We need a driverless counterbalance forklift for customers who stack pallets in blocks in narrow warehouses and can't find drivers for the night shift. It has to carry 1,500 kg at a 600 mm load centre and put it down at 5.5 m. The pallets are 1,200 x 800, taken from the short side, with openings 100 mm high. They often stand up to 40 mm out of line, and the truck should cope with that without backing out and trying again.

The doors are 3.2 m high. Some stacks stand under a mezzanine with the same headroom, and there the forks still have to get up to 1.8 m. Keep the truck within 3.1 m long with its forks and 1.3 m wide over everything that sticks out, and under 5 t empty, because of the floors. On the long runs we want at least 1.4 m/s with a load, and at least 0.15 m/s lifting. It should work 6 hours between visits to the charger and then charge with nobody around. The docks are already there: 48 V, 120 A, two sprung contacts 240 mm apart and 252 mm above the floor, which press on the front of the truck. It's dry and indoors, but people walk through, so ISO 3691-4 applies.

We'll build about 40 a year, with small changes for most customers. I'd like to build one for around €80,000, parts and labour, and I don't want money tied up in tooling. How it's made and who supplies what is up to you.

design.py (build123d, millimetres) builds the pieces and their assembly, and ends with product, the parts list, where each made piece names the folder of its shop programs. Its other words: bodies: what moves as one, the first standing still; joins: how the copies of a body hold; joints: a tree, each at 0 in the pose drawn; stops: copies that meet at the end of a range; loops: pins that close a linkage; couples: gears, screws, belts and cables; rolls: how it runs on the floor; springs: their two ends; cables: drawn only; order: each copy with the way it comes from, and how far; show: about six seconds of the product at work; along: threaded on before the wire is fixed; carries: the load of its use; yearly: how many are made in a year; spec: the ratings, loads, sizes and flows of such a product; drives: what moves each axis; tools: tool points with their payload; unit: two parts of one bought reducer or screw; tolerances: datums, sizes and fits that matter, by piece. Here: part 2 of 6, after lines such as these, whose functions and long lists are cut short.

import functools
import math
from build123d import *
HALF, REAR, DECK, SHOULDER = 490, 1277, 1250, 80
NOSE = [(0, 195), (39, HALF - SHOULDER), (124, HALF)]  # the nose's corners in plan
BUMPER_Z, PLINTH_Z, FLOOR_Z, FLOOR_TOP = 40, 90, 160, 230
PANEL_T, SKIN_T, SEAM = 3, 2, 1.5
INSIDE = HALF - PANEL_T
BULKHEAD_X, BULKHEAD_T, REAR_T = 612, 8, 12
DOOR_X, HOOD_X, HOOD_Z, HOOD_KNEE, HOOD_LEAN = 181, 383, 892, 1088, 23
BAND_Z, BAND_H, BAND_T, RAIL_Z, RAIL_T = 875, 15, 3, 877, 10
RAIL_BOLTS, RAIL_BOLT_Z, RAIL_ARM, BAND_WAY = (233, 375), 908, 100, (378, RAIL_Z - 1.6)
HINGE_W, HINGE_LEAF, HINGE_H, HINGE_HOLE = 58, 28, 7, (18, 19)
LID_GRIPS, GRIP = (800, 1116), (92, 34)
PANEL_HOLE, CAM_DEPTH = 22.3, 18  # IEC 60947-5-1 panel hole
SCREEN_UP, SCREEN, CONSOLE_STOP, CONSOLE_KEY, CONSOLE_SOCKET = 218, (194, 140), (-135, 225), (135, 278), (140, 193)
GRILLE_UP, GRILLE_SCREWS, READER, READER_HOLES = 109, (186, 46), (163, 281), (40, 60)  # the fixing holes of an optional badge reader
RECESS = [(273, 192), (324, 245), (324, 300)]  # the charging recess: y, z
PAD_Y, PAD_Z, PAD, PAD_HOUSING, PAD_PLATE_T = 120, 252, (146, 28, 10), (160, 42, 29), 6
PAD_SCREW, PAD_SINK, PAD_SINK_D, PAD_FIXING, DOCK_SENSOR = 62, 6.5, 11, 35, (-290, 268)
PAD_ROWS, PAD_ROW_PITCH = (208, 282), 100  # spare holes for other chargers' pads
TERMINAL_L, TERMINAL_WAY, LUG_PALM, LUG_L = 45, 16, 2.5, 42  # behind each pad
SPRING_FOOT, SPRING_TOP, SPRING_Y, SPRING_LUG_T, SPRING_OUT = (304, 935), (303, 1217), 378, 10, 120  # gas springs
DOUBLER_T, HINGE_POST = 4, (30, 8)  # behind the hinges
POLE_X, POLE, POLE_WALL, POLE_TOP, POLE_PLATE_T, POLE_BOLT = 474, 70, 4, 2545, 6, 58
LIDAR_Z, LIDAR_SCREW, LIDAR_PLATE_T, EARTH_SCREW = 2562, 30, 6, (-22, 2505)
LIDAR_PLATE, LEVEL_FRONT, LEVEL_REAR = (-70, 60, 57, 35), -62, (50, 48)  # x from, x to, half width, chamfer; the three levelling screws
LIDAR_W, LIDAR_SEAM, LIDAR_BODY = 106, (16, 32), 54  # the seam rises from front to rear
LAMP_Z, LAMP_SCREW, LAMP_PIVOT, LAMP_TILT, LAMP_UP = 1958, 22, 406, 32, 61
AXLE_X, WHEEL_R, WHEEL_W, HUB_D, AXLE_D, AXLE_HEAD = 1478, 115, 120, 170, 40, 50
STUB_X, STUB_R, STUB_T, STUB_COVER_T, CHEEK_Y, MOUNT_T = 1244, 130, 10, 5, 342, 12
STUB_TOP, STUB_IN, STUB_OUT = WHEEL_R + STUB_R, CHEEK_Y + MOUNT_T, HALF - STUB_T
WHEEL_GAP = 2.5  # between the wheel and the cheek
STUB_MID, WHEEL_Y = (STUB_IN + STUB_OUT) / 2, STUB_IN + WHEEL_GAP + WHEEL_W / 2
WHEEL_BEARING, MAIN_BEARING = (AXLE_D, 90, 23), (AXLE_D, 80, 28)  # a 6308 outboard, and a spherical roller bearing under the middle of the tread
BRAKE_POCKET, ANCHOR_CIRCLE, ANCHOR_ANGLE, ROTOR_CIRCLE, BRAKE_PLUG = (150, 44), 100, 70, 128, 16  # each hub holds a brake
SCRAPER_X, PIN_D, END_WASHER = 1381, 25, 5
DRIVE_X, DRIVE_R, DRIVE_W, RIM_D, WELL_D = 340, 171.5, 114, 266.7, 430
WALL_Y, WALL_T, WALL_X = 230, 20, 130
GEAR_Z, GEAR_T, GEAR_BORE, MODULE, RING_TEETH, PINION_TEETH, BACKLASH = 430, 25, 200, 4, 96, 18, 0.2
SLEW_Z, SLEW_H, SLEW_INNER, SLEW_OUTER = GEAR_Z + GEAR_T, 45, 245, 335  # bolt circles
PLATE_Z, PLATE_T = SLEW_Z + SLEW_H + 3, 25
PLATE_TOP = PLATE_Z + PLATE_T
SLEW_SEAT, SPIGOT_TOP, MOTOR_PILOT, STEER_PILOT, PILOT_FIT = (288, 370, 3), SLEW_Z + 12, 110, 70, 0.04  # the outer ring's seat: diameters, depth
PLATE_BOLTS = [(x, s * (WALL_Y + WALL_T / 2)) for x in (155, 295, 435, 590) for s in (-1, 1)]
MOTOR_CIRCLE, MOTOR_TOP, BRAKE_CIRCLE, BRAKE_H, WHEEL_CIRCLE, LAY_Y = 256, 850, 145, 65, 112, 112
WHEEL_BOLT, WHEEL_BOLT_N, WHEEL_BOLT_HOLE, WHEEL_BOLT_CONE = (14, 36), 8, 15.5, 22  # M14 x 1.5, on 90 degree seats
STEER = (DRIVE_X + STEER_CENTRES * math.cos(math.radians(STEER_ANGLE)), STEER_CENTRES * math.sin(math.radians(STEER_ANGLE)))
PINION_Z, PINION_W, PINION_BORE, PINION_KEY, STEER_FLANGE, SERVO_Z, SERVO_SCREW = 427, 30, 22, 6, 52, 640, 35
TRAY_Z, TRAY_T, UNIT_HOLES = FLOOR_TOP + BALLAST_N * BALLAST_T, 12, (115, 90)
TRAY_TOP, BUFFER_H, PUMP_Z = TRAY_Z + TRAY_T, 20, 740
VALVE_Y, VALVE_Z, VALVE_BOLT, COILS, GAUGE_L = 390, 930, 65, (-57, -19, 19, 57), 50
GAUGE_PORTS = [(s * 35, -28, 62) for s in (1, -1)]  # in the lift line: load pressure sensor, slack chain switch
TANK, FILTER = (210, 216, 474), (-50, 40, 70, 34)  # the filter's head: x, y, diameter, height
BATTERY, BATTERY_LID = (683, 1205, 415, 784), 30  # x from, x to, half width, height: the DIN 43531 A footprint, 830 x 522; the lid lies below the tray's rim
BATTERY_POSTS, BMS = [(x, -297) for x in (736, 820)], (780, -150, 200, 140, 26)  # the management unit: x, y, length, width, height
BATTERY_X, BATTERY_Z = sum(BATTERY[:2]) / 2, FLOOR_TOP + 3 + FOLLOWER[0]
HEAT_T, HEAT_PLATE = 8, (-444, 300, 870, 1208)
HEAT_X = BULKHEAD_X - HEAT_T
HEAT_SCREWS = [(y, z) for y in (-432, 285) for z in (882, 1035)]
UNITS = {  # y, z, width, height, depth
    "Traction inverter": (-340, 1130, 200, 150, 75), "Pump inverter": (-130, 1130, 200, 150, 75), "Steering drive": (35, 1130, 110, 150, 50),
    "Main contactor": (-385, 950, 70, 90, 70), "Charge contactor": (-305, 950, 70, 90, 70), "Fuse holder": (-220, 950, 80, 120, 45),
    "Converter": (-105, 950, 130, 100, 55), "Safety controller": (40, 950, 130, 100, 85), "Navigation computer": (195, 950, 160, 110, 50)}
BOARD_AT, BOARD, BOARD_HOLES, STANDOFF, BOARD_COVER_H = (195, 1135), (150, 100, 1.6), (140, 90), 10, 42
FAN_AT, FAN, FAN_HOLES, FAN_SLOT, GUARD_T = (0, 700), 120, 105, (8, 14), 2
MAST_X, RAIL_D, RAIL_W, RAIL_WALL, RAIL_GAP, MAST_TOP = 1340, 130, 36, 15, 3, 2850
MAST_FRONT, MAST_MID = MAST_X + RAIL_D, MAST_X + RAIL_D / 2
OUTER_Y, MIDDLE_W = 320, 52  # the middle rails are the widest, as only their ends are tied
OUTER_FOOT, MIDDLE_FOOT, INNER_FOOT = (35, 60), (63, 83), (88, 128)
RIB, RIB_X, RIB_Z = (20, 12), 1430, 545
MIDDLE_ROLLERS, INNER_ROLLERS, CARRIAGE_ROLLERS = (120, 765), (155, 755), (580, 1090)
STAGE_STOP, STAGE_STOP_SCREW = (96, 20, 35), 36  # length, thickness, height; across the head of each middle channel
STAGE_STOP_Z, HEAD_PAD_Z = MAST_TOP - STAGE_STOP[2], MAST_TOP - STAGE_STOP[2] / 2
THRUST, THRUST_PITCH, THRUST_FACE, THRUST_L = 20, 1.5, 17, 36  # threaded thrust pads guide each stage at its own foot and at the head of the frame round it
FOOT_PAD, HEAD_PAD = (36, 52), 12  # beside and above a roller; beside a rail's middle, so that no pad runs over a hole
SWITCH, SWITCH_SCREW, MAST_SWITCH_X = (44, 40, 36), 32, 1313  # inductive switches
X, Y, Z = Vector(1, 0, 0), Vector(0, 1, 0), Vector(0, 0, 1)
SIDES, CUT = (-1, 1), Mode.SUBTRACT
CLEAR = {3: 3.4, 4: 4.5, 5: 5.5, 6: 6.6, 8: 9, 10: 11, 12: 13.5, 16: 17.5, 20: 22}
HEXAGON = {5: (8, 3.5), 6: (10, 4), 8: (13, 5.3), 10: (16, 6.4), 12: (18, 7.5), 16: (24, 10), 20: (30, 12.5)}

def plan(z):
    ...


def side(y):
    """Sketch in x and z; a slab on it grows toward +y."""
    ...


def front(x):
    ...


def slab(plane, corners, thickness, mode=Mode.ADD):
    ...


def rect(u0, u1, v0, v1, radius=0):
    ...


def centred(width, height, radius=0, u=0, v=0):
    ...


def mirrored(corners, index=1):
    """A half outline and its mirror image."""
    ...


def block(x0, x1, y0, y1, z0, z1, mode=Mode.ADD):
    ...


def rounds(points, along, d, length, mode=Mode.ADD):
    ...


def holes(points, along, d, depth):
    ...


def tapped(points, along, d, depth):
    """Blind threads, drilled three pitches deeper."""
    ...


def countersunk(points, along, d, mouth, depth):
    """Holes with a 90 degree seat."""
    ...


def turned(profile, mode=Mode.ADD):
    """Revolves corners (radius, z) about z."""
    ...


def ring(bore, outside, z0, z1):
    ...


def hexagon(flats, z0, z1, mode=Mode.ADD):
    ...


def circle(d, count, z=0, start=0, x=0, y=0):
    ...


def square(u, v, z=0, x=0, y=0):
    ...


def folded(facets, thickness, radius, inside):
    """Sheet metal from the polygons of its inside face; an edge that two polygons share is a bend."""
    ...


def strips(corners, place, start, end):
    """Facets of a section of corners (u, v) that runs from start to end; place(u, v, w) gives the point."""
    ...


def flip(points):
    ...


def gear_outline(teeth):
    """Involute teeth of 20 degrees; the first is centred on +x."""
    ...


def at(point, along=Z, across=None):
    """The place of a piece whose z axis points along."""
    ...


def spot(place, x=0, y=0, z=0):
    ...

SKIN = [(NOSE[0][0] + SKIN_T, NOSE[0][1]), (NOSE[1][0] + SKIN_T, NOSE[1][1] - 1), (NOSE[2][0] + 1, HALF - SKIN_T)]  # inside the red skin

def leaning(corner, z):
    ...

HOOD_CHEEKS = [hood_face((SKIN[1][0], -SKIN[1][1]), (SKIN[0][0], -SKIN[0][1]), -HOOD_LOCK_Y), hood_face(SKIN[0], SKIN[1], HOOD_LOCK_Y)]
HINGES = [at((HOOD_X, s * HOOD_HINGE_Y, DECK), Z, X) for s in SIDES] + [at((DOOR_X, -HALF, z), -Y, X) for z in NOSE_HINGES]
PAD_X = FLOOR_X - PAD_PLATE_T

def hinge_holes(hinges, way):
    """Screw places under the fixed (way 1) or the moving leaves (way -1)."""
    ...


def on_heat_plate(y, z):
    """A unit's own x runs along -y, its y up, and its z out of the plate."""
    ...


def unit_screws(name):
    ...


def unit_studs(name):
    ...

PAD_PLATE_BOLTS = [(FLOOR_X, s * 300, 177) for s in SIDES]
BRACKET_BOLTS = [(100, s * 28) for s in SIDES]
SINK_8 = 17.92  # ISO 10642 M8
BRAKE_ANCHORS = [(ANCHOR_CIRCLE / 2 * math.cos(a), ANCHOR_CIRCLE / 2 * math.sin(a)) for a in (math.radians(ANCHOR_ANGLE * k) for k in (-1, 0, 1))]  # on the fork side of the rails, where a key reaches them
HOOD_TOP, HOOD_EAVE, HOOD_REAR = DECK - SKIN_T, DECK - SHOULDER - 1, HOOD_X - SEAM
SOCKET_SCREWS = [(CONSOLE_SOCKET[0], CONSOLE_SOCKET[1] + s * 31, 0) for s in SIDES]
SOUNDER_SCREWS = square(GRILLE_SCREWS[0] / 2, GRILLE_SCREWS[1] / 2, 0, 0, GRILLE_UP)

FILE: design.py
def make_hood_top():
    """Meets the hood's front corner to corner, where the seam is welded and ground."""
    brow, corner, eave = ((x + 0.6, y, z) for x, y, z in (leaning(c, z) for c, z in zip(SKIN, (HOOD_TOP, HOOD_TOP, HOOD_EAVE))))
    eave = (eave[0], eave[1] - 0.3, eave[2] + 0.3)
    crown = [brow, corner, (HOOD_REAR, *corner[1:])]
    shoulder = [corner, crown[2], (HOOD_REAR, *eave[1:]), eave]
    with BuildPart() as p:
        folded([crown + flip(crown[::-1]), shoulder, flip(shoulder)], SKIN_T, SKIN_T, (300, 0, 900))
        holes(hinge_holes(HINGES[:2], -1), -Z, CLEAR[6], SKIN_T)
    return p.part


LUG_T, SPRING_EYE, RAIL_LUG_T, DOUBLER_Z = 6, 8, 8, HOOD_TOP - DOUBLER_T


def make_hood_doubler():
    """Leads the gas springs' push from their lugs to the hinges."""
    x, edge, back = SPRING_TOP[0] - 36, SPRING_Y + 20, HOOD_REAR - 1.5
    with BuildPart() as p:
        slab(plan(DOUBLER_Z), mirrored([(back - 45, edge - 110, 20), (x, edge - 40, 6), (x, edge, 6), (back, edge, 3)]), DOUBLER_T)
        holes(hinge_holes(HINGES[:2], -1), -Z, CLEAR[6], DECK - DOUBLER_Z)
    return p.part


def make_hood_lug():
    x, z = SPRING_TOP
    with BuildPart() as p:
        slab(side(0), [(x - 30, DOUBLER_Z), (x - 14, z - 14, 8), (x + 14, z - 14, 8), (x + 30, DOUBLER_Z)], SPRING_LUG_T)
        holes([(x, 0, z)], Y, 6, SPRING_LUG_T)
    return p.part


def make_lock_rail():
    """Carries the light band, the lock catches and the gas springs across the nose."""
    end = RAIL_BOLTS[1] + 15
    half = NOSE + [(DOOR_X, HALF), (DOOR_X, INSIDE - 0.3), (end, INSIDE - 0.3), (end, INSIDE - RAIL_ARM - 4, 6), (110, INSIDE - RAIL_ARM - 4, 30), (62, 195)]
    with BuildPart() as p:
        slab(plan(RAIL_Z), mirrored(half), RAIL_T)
    return p.part


def make_rail_lug():
    with BuildPart() as p:
        slab(side(0), rect(RAIL_BOLTS[0] - 15, RAIL_BOLTS[1] + 15, RAIL_Z + RAIL_T, RAIL_BOLT_Z + 14), RAIL_LUG_T)
        holes([(x, 0, RAIL_BOLT_Z) for x in RAIL_BOLTS], Y, 8, RAIL_LUG_T)
    return p.part


def make_spring_lug():
    x, z = SPRING_FOOT
    with BuildPart() as p:
        slab(side(0), [(x - 30, RAIL_Z + RAIL_T), (x + 30, RAIL_Z + RAIL_T), (x + 14, z + 14, 8), (x - 14, z + 14, 8)], SPRING_LUG_T)
        holes([(x, 0, z)], Y, 6, SPRING_LUG_T)
    return p.part


def make_door_catch():
    with BuildPart() as p:
        slab(front(CAM_DEPTH - LUG_T), rect(-25, 25, RAIL_Z - 24, RAIL_Z), LUG_T)
    return p.part


def catch_place(face):
    """On the rail, where the plane of the lock's cam meets it; x runs inward."""
    cam, inward = face.offset(-CAM_DEPTH), Vector(-face.z_dir.X, -face.z_dir.Y).normalized()
    return at(cam.origin + cam.y_dir * ((RAIL_Z + RAIL_T - cam.origin.Z) / cam.y_dir.Z), Z, inward)


def make_hood_catch():
    lean, t = math.asin(HOOD_CHEEKS[0].z_dir.Z), PANEL_T
    heel = t * math.tan(lean)
    section = [(heel + 24, t), (heel, t), (heel + 21 * math.sin(lean), t + 21 * math.cos(lean))]
    with BuildPart() as p:
        folded(strips(section, lambda x, z, y: (x, y, z), -20, 20), t, t, (30, 0, 15))
    return p.part


def make_light_band():
    """Comes off with the lock rail; the side strips stay on the panels."""
    out = BAND_T
    inner = [(DOOR_X, HALF)] + NOSE[::-1]
    outer = [(NOSE[0][0] - out, NOSE[0][1] + 0.3), (NOSE[1][0] - out + 0.2, NOSE[1][1] + 1.5), (NOSE[2][0] - 1.2, HALF + out), (DOOR_X, HALF + out)]
    with BuildPart() as p:
        slab(plan(BAND_Z), mirrored(outer + inner), BAND_H)
    return p.part


def make_side_light_strip():
    with BuildPart() as p:
        block(DOOR_X + SEAM, HOOD_X + 2, 0, BAND_T, BAND_Z, BAND_Z + BAND_H)
    return p.part


PAD_FIXINGS = [(s * PAD_Y + a * PAD_FIXING, PAD_Z) for s in SIDES for a in SIDES]


def make_pad_plate():
    with BuildPart() as p:
        slab(front(PAD_X), rect(-335, 335, FLOOR_Z + 3, RECESS[2][1] + 15, 5), PAD_PLATE_T)
        holes(PAD_PLATE_BOLTS, -X, CLEAR[8], PAD_PLATE_T)
        holes([(PAD_X, y, z) for y, z in PAD_FIXINGS], X, CLEAR[6], PAD_PLATE_T)
        holes([(PAD_X, s * PAD_Y, PAD_Z) for s in SIDES], X, 26, PAD_PLATE_T)
        holes([(PAD_X, *DOCK_SENSOR)], X, 18, PAD_PLATE_T)
        holes([(PAD_X, k * PAD_ROW_PITCH, z) for z in PAD_ROWS for k in range(-2, 3)], X, CLEAR[6], PAD_PLATE_T)
    return p.part


def make_recess_liner():
    """The floor and the sides of the charging recess; the nose door shuts just clear of it."""
    lip = lambda y: SKIN[0][0] + 1.5 + max(y - SKIN[0][1], 0) * (SKIN[1][0] - SKIN[0][0]) / (SKIN[1][1] - SKIN[0][1])
    edge = [(lip(y), y, z) for y, z in RECESS]
    back = [(PAD_X, y, z) for y, z in RECESS]
    floor = [(lip(0), SKIN[0][1], RECESS[0][1]), edge[0], back[0]]
    wings = [[edge[k], edge[k + 1], back[k + 1], back[k]] for k in (0, 1)]
    with BuildPart() as p:
        folded([floor + flip(floor[::-1]), *wings, *map(flip, wings)], SKIN_T, SKIN_T, (30, 0, 280))
    return p.part


def make_pad_base():
    with BuildPart() as p:
        slab(front(PAD_X - PANEL_T), centred(2 * PAD_Y + PAD_HOUSING[0], PAD_HOUSING[1], 4, 0, PAD_Z), PANEL_T)
        holes([(PAD_X, y, z) for y, z in PAD_FIXINGS], -X, CLEAR[6], PANEL_T)
        holes([(PAD_X, s * PAD_Y, PAD_Z) for s in SIDES], -X, TERMINAL_WAY, PANEL_T)
    return p.part


PAD_POCKET = (PAD[0] + 0.6, PAD[1] + 0.6, 6, PAD[2] - 1)  # length, width, corner radius, depth


def make_pad_housing():
    length, width, height = PAD_HOUSING
    with BuildPart() as p:
        slab(plan(0), centred(length, width), height)
        slab(plan(height), centred(*PAD_POCKET[:3]), -PAD_POCKET[3], CUT)
        holes([(s * x, 0, 0) for s in SIDES for x in (PAD_FIXING, PAD_SCREW)], Z, 6, height)
        holes([(0, 0, 0)], Z, TERMINAL_WAY, height)
    return p.part


def pad_blank():
    with BuildPart() as p:
        slab(plan(0), centred(*PAD[:2], PAD_POCKET[2]), PAD[2])
    return p.part


def make_charging_pad():
    with BuildPart() as p:
        add(pad_blank())
        holes([(s * PAD_SCREW, 0, 0) for s in SIDES], Z, CLEAR[6], PAD[2])
        holes([(s * PAD_SCREW, 0, PAD[2]) for s in SIDES], -Z, PAD_SINK_D, PAD_SINK)
        holes([(0, 0, 0)], Z, 8, PAD[2])  # terminal stud
    return p.part


def make_pad_stud():
    """Screws into the pad's back, and stands out behind the pad plate for a spanner."""
    with BuildPart() as p:
        hexagon(HEXAGON[8][0], -TERMINAL_L, 0)
        rounds([(0, 0, 0)], Z, 8, PAD[2])
        holes([(0, 0, -TERMINAL_L)], Z, 8, 14)
    return p.part


def make_cable_lug():
    """DIN 46235; its palm stands on z = 0, and its barrel points to +x."""
    with BuildPart() as p:
        slab(plan(0), rect(-10, 18, -8.5, 8.5, 6), LUG_PALM)
        rounds([(14, 0, 6.25)], X, 12.5, LUG_L - 14)
        holes([(LUG_L, 0, 6.25)], -X, 8.2, 20)
        holes([(0, 0, 0)], Z, 8.4, LUG_PALM)
    return p.part


SCANNER_SCREWS = [(0, s * 30, 0) for s in SIDES]


def make_scanner_bracket():
    with BuildPart() as p:
        slab(plan(0), rect(-20, 118, -45, 45, 8), LUG_T)
        holes([(u, v, 0) for u, v in BRACKET_BOLTS], Z, CLEAR[8], LUG_T)
        holes(SCANNER_SCREWS, Z, CLEAR[5], LUG_T)
        holes([(25, 0, 0)], Z, 19, LUG_T)
    return p.part


def make_corner_scanner():
    """Hangs upside down from its bracket."""
    with BuildPart() as p:
        slab(plan(-72).rotated((0, 0, 45)), centred(98, 98, 22), 72)
        turned([(0, -72), (33, -72), (36, -84), (36, -88), (0, -88)])
        holes(SCANNER_SCREWS, -Z, 5, 12)
    return p.part


def make_scanner_window():
    with BuildPart() as p:
        turned([(0, -88), (28, -88), (30, -112), (43, -126), (43, -135, 3), (0, -135)])
    return p.part


# ---------------------------------------------------------------- fittings of the covers
def make_fixed_leaf():
    return hinge_leaf(1)


def make_moving_leaf():
    return hinge_leaf(-1)


def hinge_leaf(way):
    """The fixed leaf has the outer knuckles and the pin."""
    half, third = HINGE_W / 2, HINGE_W / 6
    with BuildPart() as p:
        slab(plan(0), rect(*sorted((0, way * HINGE_LEAF)), -half, half), HINGE_H - 0.5)
        fillet(p.edges().filter_by(Axis.Z).group_by(Axis.X)[-1 if way > 0 else 0], 4)
        rounds([(0, -half, HINGE_H)], Y, 2 * HINGE_H - 1, HINGE_W)
        for y0, y1 in [(-third - 0.1, third + 0.1)] if way > 0 else [(-half, -third), (third, half)]:
            block(-HINGE_H, HINGE_H, y0, y1, 0, 2 * HINGE_H, CUT)
        rounds([(0, -half, HINGE_H)], Y, 6 if way > 0 else 6.1, HINGE_W, Mode.ADD if way > 0 else CUT)
        holes(hinge_holes([Pos()], way), Z, CLEAR[6] if way > 0 else 6, HINGE_H)
    return p.part


def make_lock_housing():
    with BuildPart() as p:
        turned([(7, 6), (12, 6), (15, 3), (15, 0), (11, 0), (11, 0.3 - CAM_DEPTH), (7, 0.3 - CAM_DEPTH)])
        holes([(0, 0, 2)], Z, 18, 4)
    return p.part


def make_lock_insert():
    with BuildPart() as p:
        turned([(0, 5), (8.9, 5), (8.9, 2.05), (6.95, 2.05), (6.95, -CAM_DEPTH), (0, -CAM_DEPTH)])
        block(-4, 4, -4, 4, -CAM_DEPTH - 4, -CAM_DEPTH)
        block(-3, 3, -3, 3, 1, 5, CUT)  # for the square key
    return p.part


def make_lock_cam():
    with BuildPart() as p:
        slab(plan(-CAM_DEPTH - 4), rect(-10, 48, -9, 9, 6), 3.95)
        block(-4, 4, -4, 4, -CAM_DEPTH - 4, -CAM_DEPTH, CUT)
    return p.part


@functools.cache
def panel_nut(thread, flats):
    with BuildPart() as p:
        hexagon(flats, -5, 0)
        holes([(0, 0, 0)], -Z, thread, 5)
    return p.part


def make_grip():
    """A recessed pull that snaps into 3 mm sheet."""
    length, width = GRIP[0] - 0.4, GRIP[1] - 0.4
    with BuildPart() as p:
        slab(plan(0), centred(length + 10, width + 10, 4), 1.5)
        slab(plan(-22), centred(length, width, 2), 22)
        for s in SIDES:
            slab(front(-15), [(s * (width / 2 - 0.5), -PANEL_T), (s * (width / 2 + 0.7), -PANEL_T), (s * (width / 2 - 0.5), -PANEL_T - 6)], 30)
        slab(plan(-20.5), centred(length - 3, width - 3, 2), 22, CUT)
    return p.part


def make_stop_body():
    with BuildPart() as p:
        turned([(0, 12), (14.5, 12, 1), (14.5, 1), (11, 1), (11, -13), (0, -13)])
    return p.part


def make_stop_head():
    with BuildPart() as p:
        turned([(0, 12), (9, 12), (9, 21), (15, 21, 1.5), (15, 40, 8), (0, 40)])
    return p.part


def make_stop_collar():
    with BuildPart() as p:
        turned([(11.1, 0), (30, 0), (30, 2), (20, 12), (15, 12), (15, 1), (11.1, 1)])
    return p.part


def make_contact_block():
    with BuildPart() as p:
        slab(plan(-19), centred(29.5, 29.5, 2), 6)
        block(-10, 10, -19, 19, -47, -19)
    return p.part


def make_key_switch():
    with BuildPart() as p:
        turned([(0, 14), (9, 14), (9, 11), (14.5, 11, 2), (14.5, 0), (11, 0), (11, -13), (10, -13), (10, -47), (0, -47)])
        slab(front(-1), rect(-9, 9, 13, 34, 4), 2)
    return p.part


def make_screen():
    with BuildPart() as p:
        slab(plan(0), centred(*SCREEN, 4), 7)
        slab(plan(-38), centred(SCREEN[0] - 15, SCREEN[1] - 15, 2), 38)
        slab(plan(7), centred(152, 92, 0, 0, 4), -1, CUT)
    return p.part


def make_screen_glass():
    with BuildPart() as p:
        slab(plan(6), centred(152, 92, 0, 0, 4), 0.8)
    return p.part


def make_screen_clamp():
    with BuildPart() as p:
        slab(plan(-SKIN_T - 8), centred(*SCREEN, 4), 8)
        slab(plan(-SKIN_T - 8), centred(SCREEN[0] - 15, SCREEN[1] - 15, 2), 8, CUT)
    return p.part


def make_pendant_socket():
    with BuildPart() as p:
        slab(plan(0), centred(42, 78, 4), 8)
        slab(plan(-14), centred(25, 43, 3), 14)
        slab(plan(8), centred(30, 56, 4), 16)
        slab(plan(24), centred(22, 46, 3), -10, CUT)
        slab(front(15), [(-26, 10), (26, 10), (26, 30, 3), (-26, 30, 3)], 3)  # locking lever
        holes([(0, y - CONSOLE_SOCKET[1], 0) for _, y, _ in SOCKET_SCREWS], Z, 4, 7)
    return p.part


def make_sounder():
    with BuildPart() as p:
        slab(plan(-SKIN_T - 30), centred(GRILLE_SCREWS[0] + 12, GRILLE_SCREWS[1] + 10, 5, 0, GRILLE_UP), 30)
        slab(plan(-SKIN_T), centred(GRILLE_SCREWS[0] - 14, GRILLE_SCREWS[1], 5, 0, GRILLE_UP), -8, CUT)
        holes(SOUNDER_SCREWS, -Z, 4, 14)
    return p.part


def make_antenna():
    with BuildPart() as p:
        turned([(0, 24), (27, 24, 5), (32, 8), (38, 5), (38, 0), (8, 0), (8, -24), (0, -24)])
    return p.part


SPRING_L = math.dist(SPRING_FOOT, SPRING_TOP)


def make_spring_tube():
    """Its eye is at the origin, on the hood."""
    with BuildPart() as p:
        rounds([(0, -4, 0)], Y, 16, 8)
        block(-4, 4, -4, 4, 0, 23)
        turned([(0, 22), (9, 22, 2), (9, 200, 2), (4.05, 200), (4.05, 30), (0, 30)])
        holes([(0, -4, 0)], Y, SPRING_EYE + 0.1, 8)
    return p.part


def make_spring_rod():
    with BuildPart() as p:
        rounds([(0, -4, SPRING_L)], Y, 16, 8)
        rounds([(0, 0, 40)], Z, 7.98, SPRING_L - 40)
        holes([(0, -4, SPRING_L)], Y, SPRING_EYE + 0.1, 8)
    return p.part


# ---------------------------------------------------------------- pole
POLE_FOOT_TOP, POLE_FACE = DECK + POLE_PLATE_T, POLE_X - POLE / 2
LAMP_SCREWS = [(POLE_FACE, y, z) for y, z, _ in square(LAMP_SCREW, LAMP_SCREW, 0, 0, LAMP_Z)]
LAMP_WAY = (POLE_FACE, 0, LAMP_Z + 50)
POLE_EARTH = (POLE_X + POLE / 2, *EARTH_SCREW)
LEVEL_SCREWS = [(POLE_X + x, y, POLE_TOP) for x, y in [(LEVEL_FRONT, 0)] + [(LEVEL_REAR[0], s * LEVEL_REAR[1]) for s in SIDES]]
THIN_NUT_5, NUT_5, NUT_6 = 2.5, 4.7, 5.2
LIDAR_SCREWS = [(POLE_X + x, y, LIDAR_Z) for x, y, _ in circle(2 * LIDAR_SCREW, 3, start=180)]


def make_pole():
    with BuildPart() as p:
        slab(plan(POLE_FOOT_TOP), centred(POLE, POLE, 2 * POLE_WALL, POLE_X), POLE_TOP - POLE_FOOT_TOP)
        slab(plan(POLE_FOOT_TOP), centred(POLE - 2 * POLE_WALL, POLE - 2 * POLE_WALL, POLE_WALL, POLE_X), POLE_TOP - POLE_FOOT_TOP, CUT)
        holes(LAMP_SCREWS, X, 4, POLE_WALL)
        holes([LAMP_WAY], X, 12, POLE_WALL)  # M12 x 1.5 for the gland
        holes([POLE_EARTH], -X, 6, POLE_WALL)
    return p.part


def make_pole_foot():
    with BuildPart() as p:
        slab(plan(DECK), centred(2 * POLE_BOLT + 30, 2 * POLE_BOLT + 30, 12, POLE_X), POLE_PLATE_T)
        holes(square(POLE_BOLT, POLE_BOLT, DECK, POLE_X), Z, CLEAR[10], POLE_PLATE_T)
        holes([(POLE_X, 0, DECK)], Z, 50, POLE_PLATE_T)
    return p.part


def make_pole_gusset():
    with BuildPart() as p:
        slab(side(-POLE_PLATE_T / 2), [(POLE / 2, 0), (POLE / 2 + 30, 0), (POLE / 2 + 30, 25), (POLE / 2 + 8, 97), (POLE / 2, 97)], POLE_PLATE_T)
    return p.part


def lidar_plate_outline():
    x0, x1, half, corner = LIDAR_PLATE
    return mirrored([(POLE_X + x0, half - corner, 8), (POLE_X + x0 + corner, half, 8), (POLE_X + x1, half, 8)])


def make_pole_cap():
    with BuildPart() as p:
        slab(plan(POLE_TOP), lidar_plate_outline(), POLE_PLATE_T)
        holes(LEVEL_SCREWS, Z, CLEAR[5], POLE_PLATE_T)
        holes([(POLE_X, 0, POLE_TOP)], Z, 30, POLE_PLATE_T)
    return p.part


def make_lidar_plate():
    """Stands on three screws, each set and locked by a nut above and a nut below the pole's cap: a sixth of a turn tilts it by 0.07 degrees, of 1.2 each way."""
    with BuildPart() as p:
        slab(plan(LIDAR_Z - LIDAR_PLATE_T), lidar_plate_outline(), LIDAR_PLATE_T)
        holes([(x, y, LIDAR_Z) for x, y, _ in LEVEL_SCREWS], -Z, 5, LIDAR_PLATE_T)
        holes(LIDAR_SCREWS, -Z, CLEAR[5], LIDAR_PLATE_T)
        holes([(POLE_X, 0, LIDAR_Z)], -Z, 26, LIDAR_PLATE_T)
    return p.part


def lidar_shell(away):
    """The housing without what lies between its seam and the height away."""
    half = LIDAR_W / 2
    with BuildPart() as p:
        slab(plan(0), centred(LIDAR_W, LIDAR_W, 34), LIDAR_BODY)
        slab(side(-half - 1), [(-half - 1, LIDAR_SEAM[0]), (half + 1, LIDAR_SEAM[1]), (half + 1, away), (-half - 1, away)], LIDAR_W + 2, CUT)
    return p.part


def make_lidar_base():
    with BuildPart() as p:
        add(lidar_shell(LIDAR_BODY))
        rounds([(50, s * 14, 13) for s in SIDES], X, 14, 42)  # M12 service plugs; the lead leaves underneath
        holes([(x - POLE_X, y, 0) for x, y, _ in LIDAR_SCREWS], Z, 5, 10)
    return p.part


def make_lidar_body():
    with BuildPart() as p:
        add(lidar_shell(0))
        chamfer(p.edges().group_by(Axis.Z)[-1], 10)
        slab(plan(LIDAR_BODY), rect(-42, -32, -15, 15, 3), 8)  # status display
    return p.part


def make_lidar_window():
    with BuildPart() as p:
        rounds([(0, 0, LIDAR_BODY)], Z, 62, 50)
    return p.part


def make_lidar_cap():
    with BuildPart() as p:
        turned([(0, 104), (38, 104), (38, 108), (22, 112), (0, 112)])
    return p.part


def make_lamp_plate():
    with BuildPart() as p:
        slab(front(POLE_FACE - PANEL_T), centred(2 * LAMP_SCREW + 14, 2 * LAMP_SCREW + 14, 5, 0, LAMP_Z), PANEL_T)
        holes(LAMP_SCREWS, -X, CLEAR[4], PANEL_T)
    return p.part


def make_lamp_bracket():
    web = POLE_FACE - PANEL_T - SKIN_T
    with BuildPart() as p:
        folded(strips(mirrored([(LAMP_PIVOT - 10, 16), (web, 16)]), lambda x, y, z: (x, y, z), LAMP_Z - 13, LAMP_Z + 13), SKIN_T, SKIN_T, (LAMP_PIVOT, 0, LAMP_Z))
        holes([(LAMP_PIVOT, -20, LAMP_Z)], Y, CLEAR[6], 40)
    return p.part


def make_spot_lamp():
    """Its pivot is at the origin, and it shines toward -x."""
    with BuildPart() as p:
        slab(front(-46), centred(84, 84, 12, 0, LAMP_UP), 58)
        for k in range(5):  # cooling fins
            slab(front(-28 + 8 * k), centred(90, 90, 0, 0, LAMP_UP), 4, CUT)
        slab(front(-30), centred(68, 68, 8, 0, LAMP_UP), 40)
        slab(front(-46), centred(64, 64, 8, 0, LAMP_UP), 3, CUT)
        slab(side(-16), [(-9, LAMP_UP - 32), (-9, -9, 8), (9, -9, 8), (9, LAMP_UP - 32)], 32)
        holes([(0, -16, 0)], Y, 6, 32)
    return p.part


def make_lamp_gland():
    with BuildPart() as p:
        hexagon(15, 0, 5)
        turned([(0, -8), (6, -8), (6, 0), (7, 0), (7, 19, 4), (0, 19)])
        holes([(0, 0, -8)], Z, 4, 27)
    return p.part


def make_lamp_lens():
    with BuildPart() as p:
        slab(front(-45), centred(64, 64, 8, 0, LAMP_UP), 2)
    return p.part


# ---------------------------------------------------------------- load wheels, drawn about z
TYRE_BAND, TYRE_PRESS, SEAT_PRESS = 5, 0.09, 0.025  # the bearing seats are N6, ground

KNURL = 0.25  # raises the hubs' rims by 0.5 across, which the bands flatten as they are pressed on; the rims are drawn smooth


def tyre(outside, hub, width):
    inner = hub / 2 + TYRE_BAND + 0.02  # the bond
    with BuildPart() as p:
        turned([(inner, -width / 2), (outside / 2, -width / 2, 8), (outside / 2, width / 2, 8), (inner, width / 2)])
    return p.part


def tyre_band(hub, width):
    with BuildPart() as p:
        ring(hub - TYRE_PRESS, hub + 2 * TYRE_BAND, -width / 2, width / 2)
    return p.part


def make_load_tyre():
    return tyre(2 * WHEEL_R, HUB_D, WHEEL_W)


HUB_BORE, SPACER, LEAD = 72, (AXLE_D + 0.3, 50), 0.8
POCKET_Z = BRAKE_POCKET[1] - WHEEL_W / 2
SPACER_Z = (POCKET_Z + MAIN_BEARING[2], WHEEL_W / 2 - WHEEL_BEARING[2])
ROTOR_SCREWS = circle(ROTOR_CIRCLE, 3, POCKET_Z)


def make_load_wheel_hub():
    r, half, pocket = HUB_D / 2, WHEEL_W / 2, BRAKE_POCKET[0] / 2
    main, seat = ((bearing[1] - SEAT_PRESS) / 2 for bearing in (MAIN_BEARING, WHEEL_BEARING))
    with BuildPart() as p:
        turned([(pocket + LEAD, -half), (pocket, LEAD - half), (pocket, POCKET_Z), (main + LEAD, POCKET_Z), (main, POCKET_Z + LEAD), (main, SPACER_Z[0]), (HUB_BORE / 2, SPACER_Z[0]), (HUB_BORE / 2, SPACER_Z[1]),
                (seat, SPACER_Z[1]), (seat, half - LEAD), (seat + LEAD, half), (r - LEAD, half), (r, half - LEAD), (r, LEAD - half), (r - LEAD, -half)])
        countersunk([(x, y, half) for x, y, _ in ROTOR_SCREWS], -Z, CLEAR[8], SINK_8, half - POCKET_Z)
    return p.part


def bearing_ring(size, outer):
    bore, outside, width = size
    race = bore + (outside - bore) * 0.4
    with BuildPart() as p:
        ring(*((race + 0.1, outside) if outer else (bore, race)), -width / 2, width / 2)
        chamfer(p.edges().filter_by(GeomType.CIRCLE).group_by(SortBy.RADIUS)[-1 if outer else 0], 0.6)
    return p.part


def make_bearing_spacer():
    with BuildPart() as p:
        ring(*SPACER, *SPACER_Z)
    return p.part


BRAKE_FACE, BRAKE_COIL = STUB_IN - WHEEL_Y, 22
STATOR_SCREWS = [(u, v, BRAKE_FACE) for u, v in BRAKE_ANCHORS]


def make_wheel_brake_stator():
    """Coil, springs, speed sensor and standing discs; its sleeve lies between the cheek and the main bearing."""
    bore, r, discs = (AXLE_D + 0.1) / 2, BRAKE_POCKET[0] / 2 - 3, BRAKE_FACE + BRAKE_COIL
    with BuildPart() as p:
        turned([(bore, BRAKE_FACE), (r, BRAKE_FACE), (r, discs), (35, discs), (35, POCKET_Z - 6), (50, POCKET_Z - 6), (50, POCKET_Z - 2), (SPACER[1] / 2, POCKET_Z - 2), (SPACER[1] / 2, POCKET_Z), (bore, POCKET_Z)])
        holes(STATOR_SCREWS, Z, 8, 16)
    return p.part


def make_wheel_brake_rotor():
    """The turning discs in their toothed ring."""
    r, discs = BRAKE_POCKET[0] / 2 - 2, BRAKE_FACE + BRAKE_COIL + 0.5
    with BuildPart() as p:
        turned([(35.5, discs), (r, discs), (r, POCKET_Z), (52, POCKET_Z), (52, POCKET_Z - 6.5), (35.5, POCKET_Z - 6.5)])
        holes(ROTOR_SCREWS, -Z, 8, 16)
    return p.part


AXLE_SEAT, AXLE_END, AXLE_THREAD, FIT = WHEEL_W + WHEEL_GAP - 1, HALF - WHEEL_Y - WHEEL_W / 2, (10, 22), 0.02
AXLE_L = AXLE_SEAT + MOUNT_T


def make_load_axle():
    """The screw in its neck draws the head, at z = 0, against the bearings, and these against the brake and the cheek. The head floats in the stub plate; its screw plugs a puller's thread."""
    r, head, neck = (AXLE_D - FIT) / 2, (AXLE_HEAD - 2 * FIT) / 2, (PIN_D - 2 * FIT) / 2
    with BuildPart() as p:
        turned([(0, -AXLE_L), (neck - LEAD, -AXLE_L), (neck, LEAD - AXLE_L), (neck, -AXLE_SEAT), (r - LEAD, -AXLE_SEAT), (r, LEAD - AXLE_SEAT), (r, 0),
                (head - LEAD, 0), (head, LEAD), (head, AXLE_END - LEAD), (head - LEAD, AXLE_END), (0, AXLE_END)])
        tapped([(0, 0, AXLE_END)], -Z, *AXLE_THREAD)
        tapped([(0, 0, -AXLE_L)], Z, *AXLE_THREAD)
    return p.part


# ---------------------------------------------------------------- drive unit, drawn about the steering axis
SLEW_BOLTS, RING_BOLTS = circle(SLEW_OUTER, 8, PLATE_TOP, 22.5), circle(SLEW_INNER, 8, GEAR_Z, 22.5)
MOTOR_BOLTS, BRAKE_SCREWS = circle(MOTOR_CIRCLE, 4, PLATE_TOP, 45), circle(BRAKE_CIRCLE, 3, MOTOR_TOP)
WHEEL_BOLTS = [(x, 10, DRIVE_R + z) for x, z, _ in circle(WHEEL_CIRCLE, WHEEL_BOLT_N)]
STEER_BOLTS, SERVO_SCREWS = square(STEER_FLANGE, STEER_FLANGE, PLATE_TOP), square(SERVO_SCREW, SERVO_SCREW, SERVO_Z)
RIM_IN, WEB_T, WHEEL_PILOT, KEYWAY_TO = 160, 20, 80, PINION_BORE / 2 + 2.8


def drive_plate_blank():
    with BuildPart() as p:
        slab(plan(PLATE_Z), rect(WALL_X - DRIVE_X, BULKHEAD_X - DRIVE_X - 4, -WALL_Y - WALL_T - 8, WALL_Y + WALL_T + 8, 10), PLATE_T)
        holes([(0, 0, PLATE_Z)], Z, MOTOR_PILOT, PLATE_T)
        holes([(STEER[0] - DRIVE_X, STEER[1], PLATE_Z)], Z, STEER_PILOT, PLATE_T)
    return p.part


def make_drive_plate():
    """The slewing ring's seat and both motors' pilots are milled in one set-up."""
    inner, outer, deep = SLEW_SEAT
    with BuildPart() as p:
        add(drive_plate_blank())
        turned(rect(inner / 2, outer / 2, PLATE_Z, PLATE_Z + deep), CUT)
        holes(SLEW_BOLTS + [(x - DRIVE_X, y, PLATE_TOP) for x, y in PLATE_BOLTS], -Z, CLEAR[12], PLATE_T)
        holes(MOTOR_BOLTS, -Z, 10, PLATE_T)
        holes([(x + STEER[0] - DRIVE_X, y + STEER[1], z) for x, y, z in STEER_BOLTS], -Z, 8, PLATE_T)
    return p.part


SLEW_TOP, SLEW_FIT = PLATE_Z + SLEW_SEAT[2], 0.15  # the outer ring's centring diameter is f9


def make_slewing_outer():
    mid, r = SLEW_Z + 24, (SLEW_SEAT[1] - SLEW_FIT) / 2
    with BuildPart() as p:
        turned([(145.05, SLEW_Z + 3), (r, SLEW_Z + 3), (r, SLEW_TOP - LEAD), (r - LEAD, SLEW_TOP), (145.05, SLEW_TOP), (145.05, mid + 8.05), (153.1, mid), (145.05, mid - 8.05)])
        holes([(x, y, SLEW_TOP) for x, y, _ in SLEW_BOLTS], -Z, 12, 30)
    return p.part


def make_slewing_inner():
    mid, top = SLEW_Z + 24, SLEW_Z + SLEW_H
    with BuildPart() as p:
        turned([(GEAR_BORE / 2, SLEW_Z), (145, SLEW_Z), (145, mid - 8), (153, mid), (145, mid + 8), (145, top), (GEAR_BORE / 2, top)])
        holes(RING_BOLTS, Z, CLEAR[12], top - GEAR_Z)
        holes([(x, y, top) for x, y, _ in RING_BOLTS], -Z, 20, 13)
    return p.part


def ring_gear_blank():
    with BuildPart() as p:
        ring(GEAR_BORE, MODULE * (RING_TEETH + 2), GEAR_Z, GEAR_Z + GEAR_T)
    return p.part


def make_ring_gear():
    with BuildPart() as p:
        extrude(Pos(0, 0, GEAR_Z) * gear_outline(RING_TEETH), amount=GEAR_T, dir=Z)
        holes([(0, 0, GEAR_Z)], Z, GEAR_BORE, GEAR_T)
        holes(RING_BOLTS, Z, CLEAR[12], GEAR_T)
    return p.part


def make_steering_pinion():
    with BuildPart() as p:
        extrude(gear_outline(PINION_TEETH), amount=PINION_W, dir=Z)
        fillet([e for e in p.edges().filter_by(Axis.Z) if math.hypot(e.center().X, e.center().Y) < MODULE * (PINION_TEETH / 2 - 1.2)], MODULE / 2)
        holes([(0, 0, 0)], Z, PINION_BORE, PINION_W)
        block(0, KEYWAY_TO, -PINION_KEY / 2, PINION_KEY / 2, 0, PINION_W, CUT)  # DIN 6885
    return p.part


def make_gearbox_housing():
    """Its spigot centres it, with the ring gear, in the slewing ring; the input pinion rides on the motor's shaft."""
    r = (GEAR_BORE - PILOT_FIT) / 2
    with BuildPart() as p:
        turned([(0, 360), (135, 360), (145, 372), (145, GEAR_Z), (r, GEAR_Z), (r, SPIGOT_TOP - LEAD), (r - LEAD, SPIGOT_TOP), (0, SPIGOT_TOP)])
        rounds([(0, LAY_Y, 360)], Z, 186, 58)
        slab(side(62), [(-108, DRIVE_R - 108, 100), (108, DRIVE_R - 108, 100), (108, 230), (70, 362), (-70, 362), (-108, 230)], 88)
        rounds([(0, 28, DRIVE_R)], Y, 120, 137)
        holes([(0, LAY_Y, 372)], Z, 172, 34)
        holes([(0, 0, 374.9)], Z, 60, 30.2)
        holes([(0, 0, 400)], Z, 40.5, SPIGOT_TOP - 400)
        holes([(0, LAY_Y, 231.9)], Z, 30.1, 145)
        holes([(0, 75.9, DRIVE_R)], Y, 190, 54)
        holes([(0, 28, DRIVE_R)], Y, 60.1, 50)
        holes([(0, 120, DRIVE_R)], Y, 40.1, 24.1)
        holes(RING_BOLTS, -Z, 12, 22)
    return p.part


def make_gearbox_input():
    with BuildPart() as p:
        turned([(0, 375), (27.5, 375), (27.5, 405), (20, 405), (20, 470), (12.5, 470), (12.5, 420), (0, 420)])
        block(0, 15.8, -4, 4, 420, 470, CUT)
    return p.part


def make_gearbox_lay_shaft():
    with BuildPart() as p:
        turned([(0, 232), (11, 232), (15, 262), (15, 375), (84, 375), (84, 405), (0, 405)])
    return p.part


def make_gearbox_output():
    with BuildPart() as p:
        for y, d, length in ((-8, WHEEL_PILOT - 0.05, 18), (10, 140, 17.9), (27, 60, 50), (76, 180, 20.5), (96, 40, 48)):
            rounds([(0, y, DRIVE_R)], Y, d, length)
        holes(WHEEL_BOLTS, Y, WHEEL_BOLT[0], 17.9)
    return p.part


def make_drive_wheel_hub():
    """Its eight bolts, at 150 N m, hold 2,900 N m by friction alone, against 1,600 from the motor; their cones leave no play."""
    r, half, web = RIM_D / 2, DRIVE_W / 2, WEB_T / 2
    with BuildPart() as p:
        turned(mirrored([(WHEEL_PILOT / 2, web - LEAD), (WHEEL_PILOT / 2 + LEAD, web), (RIM_IN / 2, web), (RIM_IN / 2, half), (r - LEAD, half), (r, half - LEAD)]))
        countersunk(circle(WHEEL_CIRCLE, WHEEL_BOLT_N, -web), Z, WHEEL_BOLT_HOLE, WHEEL_BOLT_CONE, WEB_T)
    return p.part


def make_wheel_bolt():
    (d, length), cone = WHEEL_BOLT, WHEEL_BOLT_CONE / 2
    with BuildPart() as p:
        turned([(0, 2), (cone, 2), (cone, 0), (d / 2, d / 2 - cone), (d / 2, -length), (0, -length)])
        hexagon(19, 2, 14)
    return p.part


def make_drive_tyre():
    return tyre(2 * DRIVE_R, RIM_D, DRIVE_W)


def make_traction_stator():
    r = (MOTOR_PILOT - PILOT_FIT) / 2
    with BuildPart() as p:
        turned([(15.05, PLATE_TOP - 12), (r - LEAD, PLATE_TOP - 12), (r, PLATE_TOP - 12 + LEAD), (r, PLATE_TOP), (140, PLATE_TOP), (140, PLATE_TOP + 15), (115, PLATE_TOP + 15), (115, MOTOR_TOP, 10), (15.05, MOTOR_TOP),
                (15.05, 780.1), (60.5, 780.1), (60.5, 599.9), (15.05, 599.9)])
        block(100, 145, -55, 55, 720, 800)  # terminal box
        holes(MOTOR_BOLTS, Z, CLEAR[10], 15)
        holes(BRAKE_SCREWS, -Z, 8, 20)
    return p.part


def make_traction_rotor():
    with BuildPart() as p:
        turned([(0, 422), (12.49, 422), (12.49, 470), (15, 470), (15, 600), (60, 600), (60, 780), (15, 780), (15, MOTOR_TOP), (12.49, MOTOR_TOP), (12.49, MOTOR_TOP + 30), (0, MOTOR_TOP + 30)])
        block(0, 15.5, -3.99, 3.99, 425, 465)  # keys
        block(0, 15.5, -3.99, 3.99, MOTOR_TOP + 3, MOTOR_TOP + 27)
    return p.part


def make_brake_magnet():
    with BuildPart() as p:
        turned([(62, MOTOR_TOP), (83, MOTOR_TOP), (83, MOTOR_TOP + BRAKE_H, 4), (25, MOTOR_TOP + BRAKE_H), (25, MOTOR_TOP + 14.3), (62, MOTOR_TOP + 14.3)])
        holes(BRAKE_SCREWS, Z, CLEAR[8], BRAKE_H)
    return p.part


def make_brake_disc():
    with BuildPart() as p:
        turned([(12.5, MOTOR_TOP + 0.2), (60, MOTOR_TOP + 0.2), (60, MOTOR_TOP + 14), (22, MOTOR_TOP + 14), (22, MOTOR_TOP + 30), (12.5, MOTOR_TOP + 30)])
        block(0, 15.8, -4, 4, MOTOR_TOP, MOTOR_TOP + 30, CUT)
    return p.part


def make_planetary_housing():
    r = (STEER_PILOT - PILOT_FIT) / 2
    with BuildPart() as p:
        turned([(12.55, 462), (r - LEAD, 462), (r, 462 + LEAD), (r, PLATE_TOP), (45, PLATE_TOP), (45, SERVO_Z), (20.05, SERVO_Z), (20.05, 620.1), (36, 620.1), (36, 544.9), (12.55, 544.9)])
        slab(plan(PLATE_TOP), centred(2 * STEER_FLANGE + 18, 2 * STEER_FLANGE + 18, 9), 12)
        slab(plan(SERVO_Z - 14), centred(86, 86, 6), 14)
        holes([(0, 0, PLATE_TOP)], Z, 25.1, 12)
        holes([(0, 0, SERVO_Z)], -Z, 40.1, 14)
        holes(STEER_BOLTS, Z, CLEAR[8], 12)
        holes(SERVO_SCREWS, -Z, 6, 14)
    return p.part


def make_planetary_output():
    r = (PINION_BORE - FIT) / 2
    with BuildPart() as p:
        turned([(0, PINION_Z + 1), (r, PINION_Z + 1), (r, PINION_Z + PINION_W), (12.5, PINION_Z + PINION_W), (12.5, 545), (35, 545), (35, 595), (0, 595)])
        block(0, PINION_BORE / 2 + 2.5, -PINION_KEY / 2 + 0.01, PINION_KEY / 2 - 0.01, PINION_Z + 3, PINION_Z + PINION_W - 2)  # key
        holes([(0, 0, PINION_Z)], Z, 8, 22)
    return p.part


def make_planetary_input():
    with BuildPart() as p:
        turned([(0, 595.1), (24, 595.1), (24, 620), (20, 620), (20, SERVO_Z - 1), (8, SERVO_Z - 1), (8, 608), (0, 608)])
        block(0, 10.3, -2.5, 2.5, 608, SERVO_Z, CUT)
    return p.part


def make_servo_stator():
    with BuildPart() as p:
        slab(plan(SERVO_Z), centred(86, 86, 6), 10)
        slab(plan(SERVO_Z + 10), [c[:2] for c in circle(86, 8, start=22.5)], 170)
        block(-14, 14, -55, -38, SERVO_Z + 120, SERVO_Z + 170)  # sockets
        holes([(0, 0, SERVO_Z)], Z, 20.1, 150)
        holes([(0, 0, SERVO_Z + 24.9)], Z, 45, 100.2)
        holes(SERVO_SCREWS, Z, CLEAR[6], 10)
    return p.part


def make_servo_rotor():
    with BuildPart() as p:
        turned([(0, 610), (7.99, 610), (7.99, SERVO_Z), (10, SERVO_Z), (10, SERVO_Z + 25), (22, SERVO_Z + 25), (22, SERVO_Z + 125), (10, SERVO_Z + 125), (10, SERVO_Z + 148), (0, SERVO_Z + 148)])
        block(0, 10, -2.49, 2.49, 612, SERVO_Z - 4)  # key
    return p.part


@functools.cache
def barrel_sensor(thread, length):
    """Its face is at z = 0 and its body behind it."""
    with BuildPart() as p:
        turned([(0, 0), (thread / 2, 0), (thread / 2, 10 - length), (thread / 2 - 2, 10 - length), (thread / 2 - 2, -length), (0, -length)])
    return p.part


# ---------------------------------------------------------------- hydraulics, battery and electrics
PUMP_BOLTS = [(s * 53, 0, PUMP_Z) for s in SIDES]  # SAE A flange


def make_oil_tank():
    with BuildPart() as p:
        slab(plan(0), centred(2 * UNIT_HOLES[0] + 24, 2 * UNIT_HOLES[1] + 36, 8), LUG_T)
        slab(plan(4), centred(*TANK[:2], 25), TANK[2] - 4)
        rounds([(*FILTER[:2], TANK[2])], Z, *FILTER[2:])
        rounds([(40, -55, TANK[2])], Z, 45, 14)  # filler and breather
        holes(square(*UNIT_HOLES), Z, CLEAR[8], LUG_T)
    return p.part


def make_rubber_buffer():
    with BuildPart() as p:
        turned([(0, -10), (4, -10), (4, 0), (15, 0), (15, BUFFER_H), (4, BUFFER_H), (4, BUFFER_H - 10), (0, BUFFER_H - 10)])
    return p.part


def make_pump_motor():
    foot = TRAY_TOP + BUFFER_H
    with BuildPart() as p:
        slab(plan(foot), centred(2 * UNIT_HOLES[0] + 24, 2 * UNIT_HOLES[1] + 24, 10), 8)
        turned([(0, foot + 8), (90, foot + 8), (90, PUMP_Z, 10), (41.3, PUMP_Z), (41.3, PUMP_Z - 8), (0, PUMP_Z - 8)])
        block(-125, -80, -45, 45, 630, 700)  # terminal box
        holes(square(*UNIT_HOLES, foot), Z, CLEAR[8], 8)
        holes(PUMP_BOLTS, -Z, 10, 22)
    return p.part


def make_gear_pump():
    with BuildPart() as p:
        rounds([(0, 0, PUMP_Z - 6)], Z, 82.5, 6)
        slab(plan(PUMP_Z), centred(130, 90, 30), 12)
        slab(plan(PUMP_Z + 12), centred(80, 90, 18), 95)
        holes(PUMP_BOLTS, Z, CLEAR[10], 12)
    return p.part


def make_valve_block():
    with BuildPart() as p:
        block(-80, 80, -50, 50, 0, 62)
        rounds([(x, 50, 32) for x in COILS], Y, 34, 60)  # coils: lift, lower, shift left, shift right
        holes([(s * VALVE_BOLT, 0, 0) for s in SIDES], Z, CLEAR[8], 62)
        holes(GAUGE_PORTS, -Z, 14, 15)  # ISO 6149 ports
    return p.part


def make_pressure_sensor():
    with BuildPart() as p:
        hexagon(22, 0, 10)
        turned([(0, -12), (7, -12), (7, 0), (10, 0), (10, GAUGE_L - 12), (6, GAUGE_L - 12), (6, GAUGE_L), (0, GAUGE_L)])
    return p.part


LID_Z, POST_H = BATTERY_Z + BATTERY[3] - BATTERY_LID, 22


def make_battery():
    """Sealed cells, which give off no gas, in a ballasted tray."""
    x0, x1, half, height = BATTERY
    with BuildPart() as p:
        slab(plan(BATTERY_Z), rect(x0, x1, -half, half, 6), height)
        slab(plan(LID_Z), rect(x0 + 6, x1 - 6, 6 - half, half - 6, 3), BATTERY_LID, CUT)
        rounds([(x, y, LID_Z) for x, y in BATTERY_POSTS], Z, 36, POST_H)
        slab(plan(LID_Z), centred(*BMS[2:4], 8, *BMS[:2]), BMS[4])
    return p.part


def make_battery_plug():
    """Stands just inside the near door; the battery's half pulls up by its handle."""
    with BuildPart() as p:
        slab(plan(0), centred(170, 70, 4), 33)
        slab(side(-6), [(26, 33), (84, 33), (84, 58, 8), (26, 58, 8)], 12)
        slab(side(-6), [(33, 33), (77, 33), (77, 51, 3), (33, 51, 3)], 12, CUT)
        holes([(s * 15, 0, 0) for s in SIDES], Z, CLEAR[6], 33)
    return p.part


def make_heat_plate():
    with BuildPart() as p:
        slab(front(HEAT_X), rect(*HEAT_PLATE, 8), HEAT_T)
        holes([(HEAT_X, y, z) for y, z in HEAT_SCREWS], X, CLEAR[8], HEAT_T)
        holes([spot(on_heat_plate(*UNITS[name][:2]), *c) for name in UNITS for c in unit_screws(name)], X, 5, HEAT_T)
        holes([spot(on_heat_plate(*BOARD_AT), *c) for c in BOARD_SCREWS + COVER_SCREWS], X, 3, HEAT_T)
    return p.part


def electric_unit(name):
    """A case on a flange, with its power studs."""
    (width, height, depth), studs = UNITS[name][2:], unit_studs(name)
    with BuildPart() as p:
        slab(plan(0), centred(width, height, 4), 5)
        slab(plan(5), centred(width - 4, height - 32, 6), depth - 5 - 12 * bool(studs))
        if studs:
            rounds([(u, v, depth - 12) for u, v in studs], Z, 16, 12)
        holes(unit_screws(name), Z, CLEAR[5], 5)
    return p.part


COVER_T = 1.5
BOARD_SCREWS = square(BOARD_HOLES[0] / 2, BOARD_HOLES[1] / 2)
COVER_SCREWS = square(BOARD[0] / 2 + 14, 30)[::3]


def make_controller_board():
    with BuildPart() as p:
        slab(plan(0), centred(*BOARD[:2]), BOARD[2])
        holes(BOARD_SCREWS, Z, 3.2, BOARD[2])
    return p.part


def make_board_standoff():
    with BuildPart() as p:
        hexagon(5.5, 0, STANDOFF)
        rounds([(0, 0, 0)], -Z, 3, 6)
        holes([(0, 0, STANDOFF)], -Z, 3, 7)
    return p.part


def make_controller_cover():
    """A hat, open above and below for the plugs and the air."""
    t, half, foot, length = COVER_T, BOARD[0] / 2 + 4, BOARD[0] / 2 + 22, BOARD[1] / 2 + 6
    with BuildPart() as p:
        folded(strips(mirrored([(half, BOARD_COVER_H / 2), (half, BOARD_COVER_H)], 0), lambda x, z, y: (x, y, z), -length, length), t, t, (0, 0, 10))
        for s in SIDES:
            folded(strips([(s * (half + t), BOARD_COVER_H / 2), (s * (half + t), t), (s * foot, t)], lambda x, z, y: (x, y, z), -length, length), t, t, (s * foot, 0, 20))
        holes(COVER_SCREWS, Z, CLEAR[3], t)
    return p.part


def make_fan():
    with BuildPart() as p:
        slab(plan(0), centred(FAN, FAN, 6), 25)
        holes([(0, 0, 0)], Z, FAN - 5, 25)
        rounds([(0, 0, 0)], Z, 44, 23)
        for k in range(4):
            slab(plan(0).rotated((0, 0, 90 * k)), rect(15, FAN / 2 - 1, -3, 3), 3)
        holes(square(FAN_HOLES / 2, FAN_HOLES / 2), Z, CLEAR[4], 25)
    return p.part


def make_fan_guard():
    with BuildPart() as p:
        for d in range(20, FAN, 16):
            ring(d, d + 4, 0, GUARD_T)
        for turn in (45, -45):
            slab(plan(0).rotated((0, 0, turn)), centred(FAN_HOLES * math.sqrt(2), 3), GUARD_T)
        rounds(square(FAN_HOLES / 2, FAN_HOLES / 2), Z, 9, GUARD_T)
        holes(square(FAN_HOLES / 2, FAN_HOLES / 2), Z, CLEAR[4], GUARD_T)
    return p.part


# ---------------------------------------------------------------- mast
def mast_rail(width, bottom, rollers=(), head_pad=0, stop=False):
    """A channel with its back at y = 0, open toward +y. Each frame is welded in a jig and straightened to 0.5 over its tracks, which stay bare and are greased."""
    half, web = RAIL_D / 2, RAIL_WALL
    with BuildPart() as p:
        slab(plan(bottom), mirrored([(half, 0), (half, width), (half - web, width), (half - web, web)], 0), MAST_TOP - bottom)
        if rollers:
            holes([(0, 0, z) for z in rollers], Y, PIN_D, web)
            holes([(FOOT_PAD[0], 0, rollers[0] + FOOT_PAD[1])], Y, THRUST, web)
        if head_pad:
            holes([(head_pad, 0, HEAD_PAD_Z)], Y, THRUST, web)
        if stop:
            holes(STAGE_STOP_SCREWS, Y, CLEAR[10], web)
    return p.part


STAGE_STOP_SCREWS = [(s * STAGE_STOP_SCREW, 0, HEAD_PAD_Z) for s in SIDES]


def make_outer_mast_rail():
    return mast_rail(RAIL_W, OUTER_FOOT[1], head_pad=-HEAD_PAD)


def make_middle_mast_rail():
    return mast_rail(MIDDLE_W, MIDDLE_FOOT[1], MIDDLE_ROLLERS, HEAD_PAD, stop=True)


def make_inner_mast_rail():
    return mast_rail(RAIL_W, INNER_FOOT[1], INNER_ROLLERS)


def make_stage_stop():
    """Closes the middle channel above the inner mast's upper roller: if the forks land on a rack, the middle mast hangs on it. Drawn as its rail is."""
    length, thickness, height = STAGE_STOP
    with BuildPart() as p:
        block(-length / 2, length / 2, RAIL_WALL, RAIL_WALL + thickness, STAGE_STOP_Z, STAGE_STOP_Z + height)
        holes([(x, RAIL_WALL, z) for x, _, z in STAGE_STOP_SCREWS], Y, 10, thickness)
        holes([(HEAD_PAD, RAIL_WALL, HEAD_PAD_Z)], Y, CLEAR[THRUST], thickness)
    return p.part


def make_rail_rib():
    with BuildPart() as p:
        block(RIB_X, RIB_X + RIB[0], 0, RIB[1], RIB_Z, MAST_TOP)
    return p.part


REAR_SCANNER_SCREWS = [(MAST_FRONT, s * 62, sum(OUTER_FOOT) / 2) for s in SIDES]
MAST_SWITCH_SCREWS = [(MAST_SWITCH_X, s * SWITCH_SCREW, OUTER_FOOT[1]) for s in SIDES]
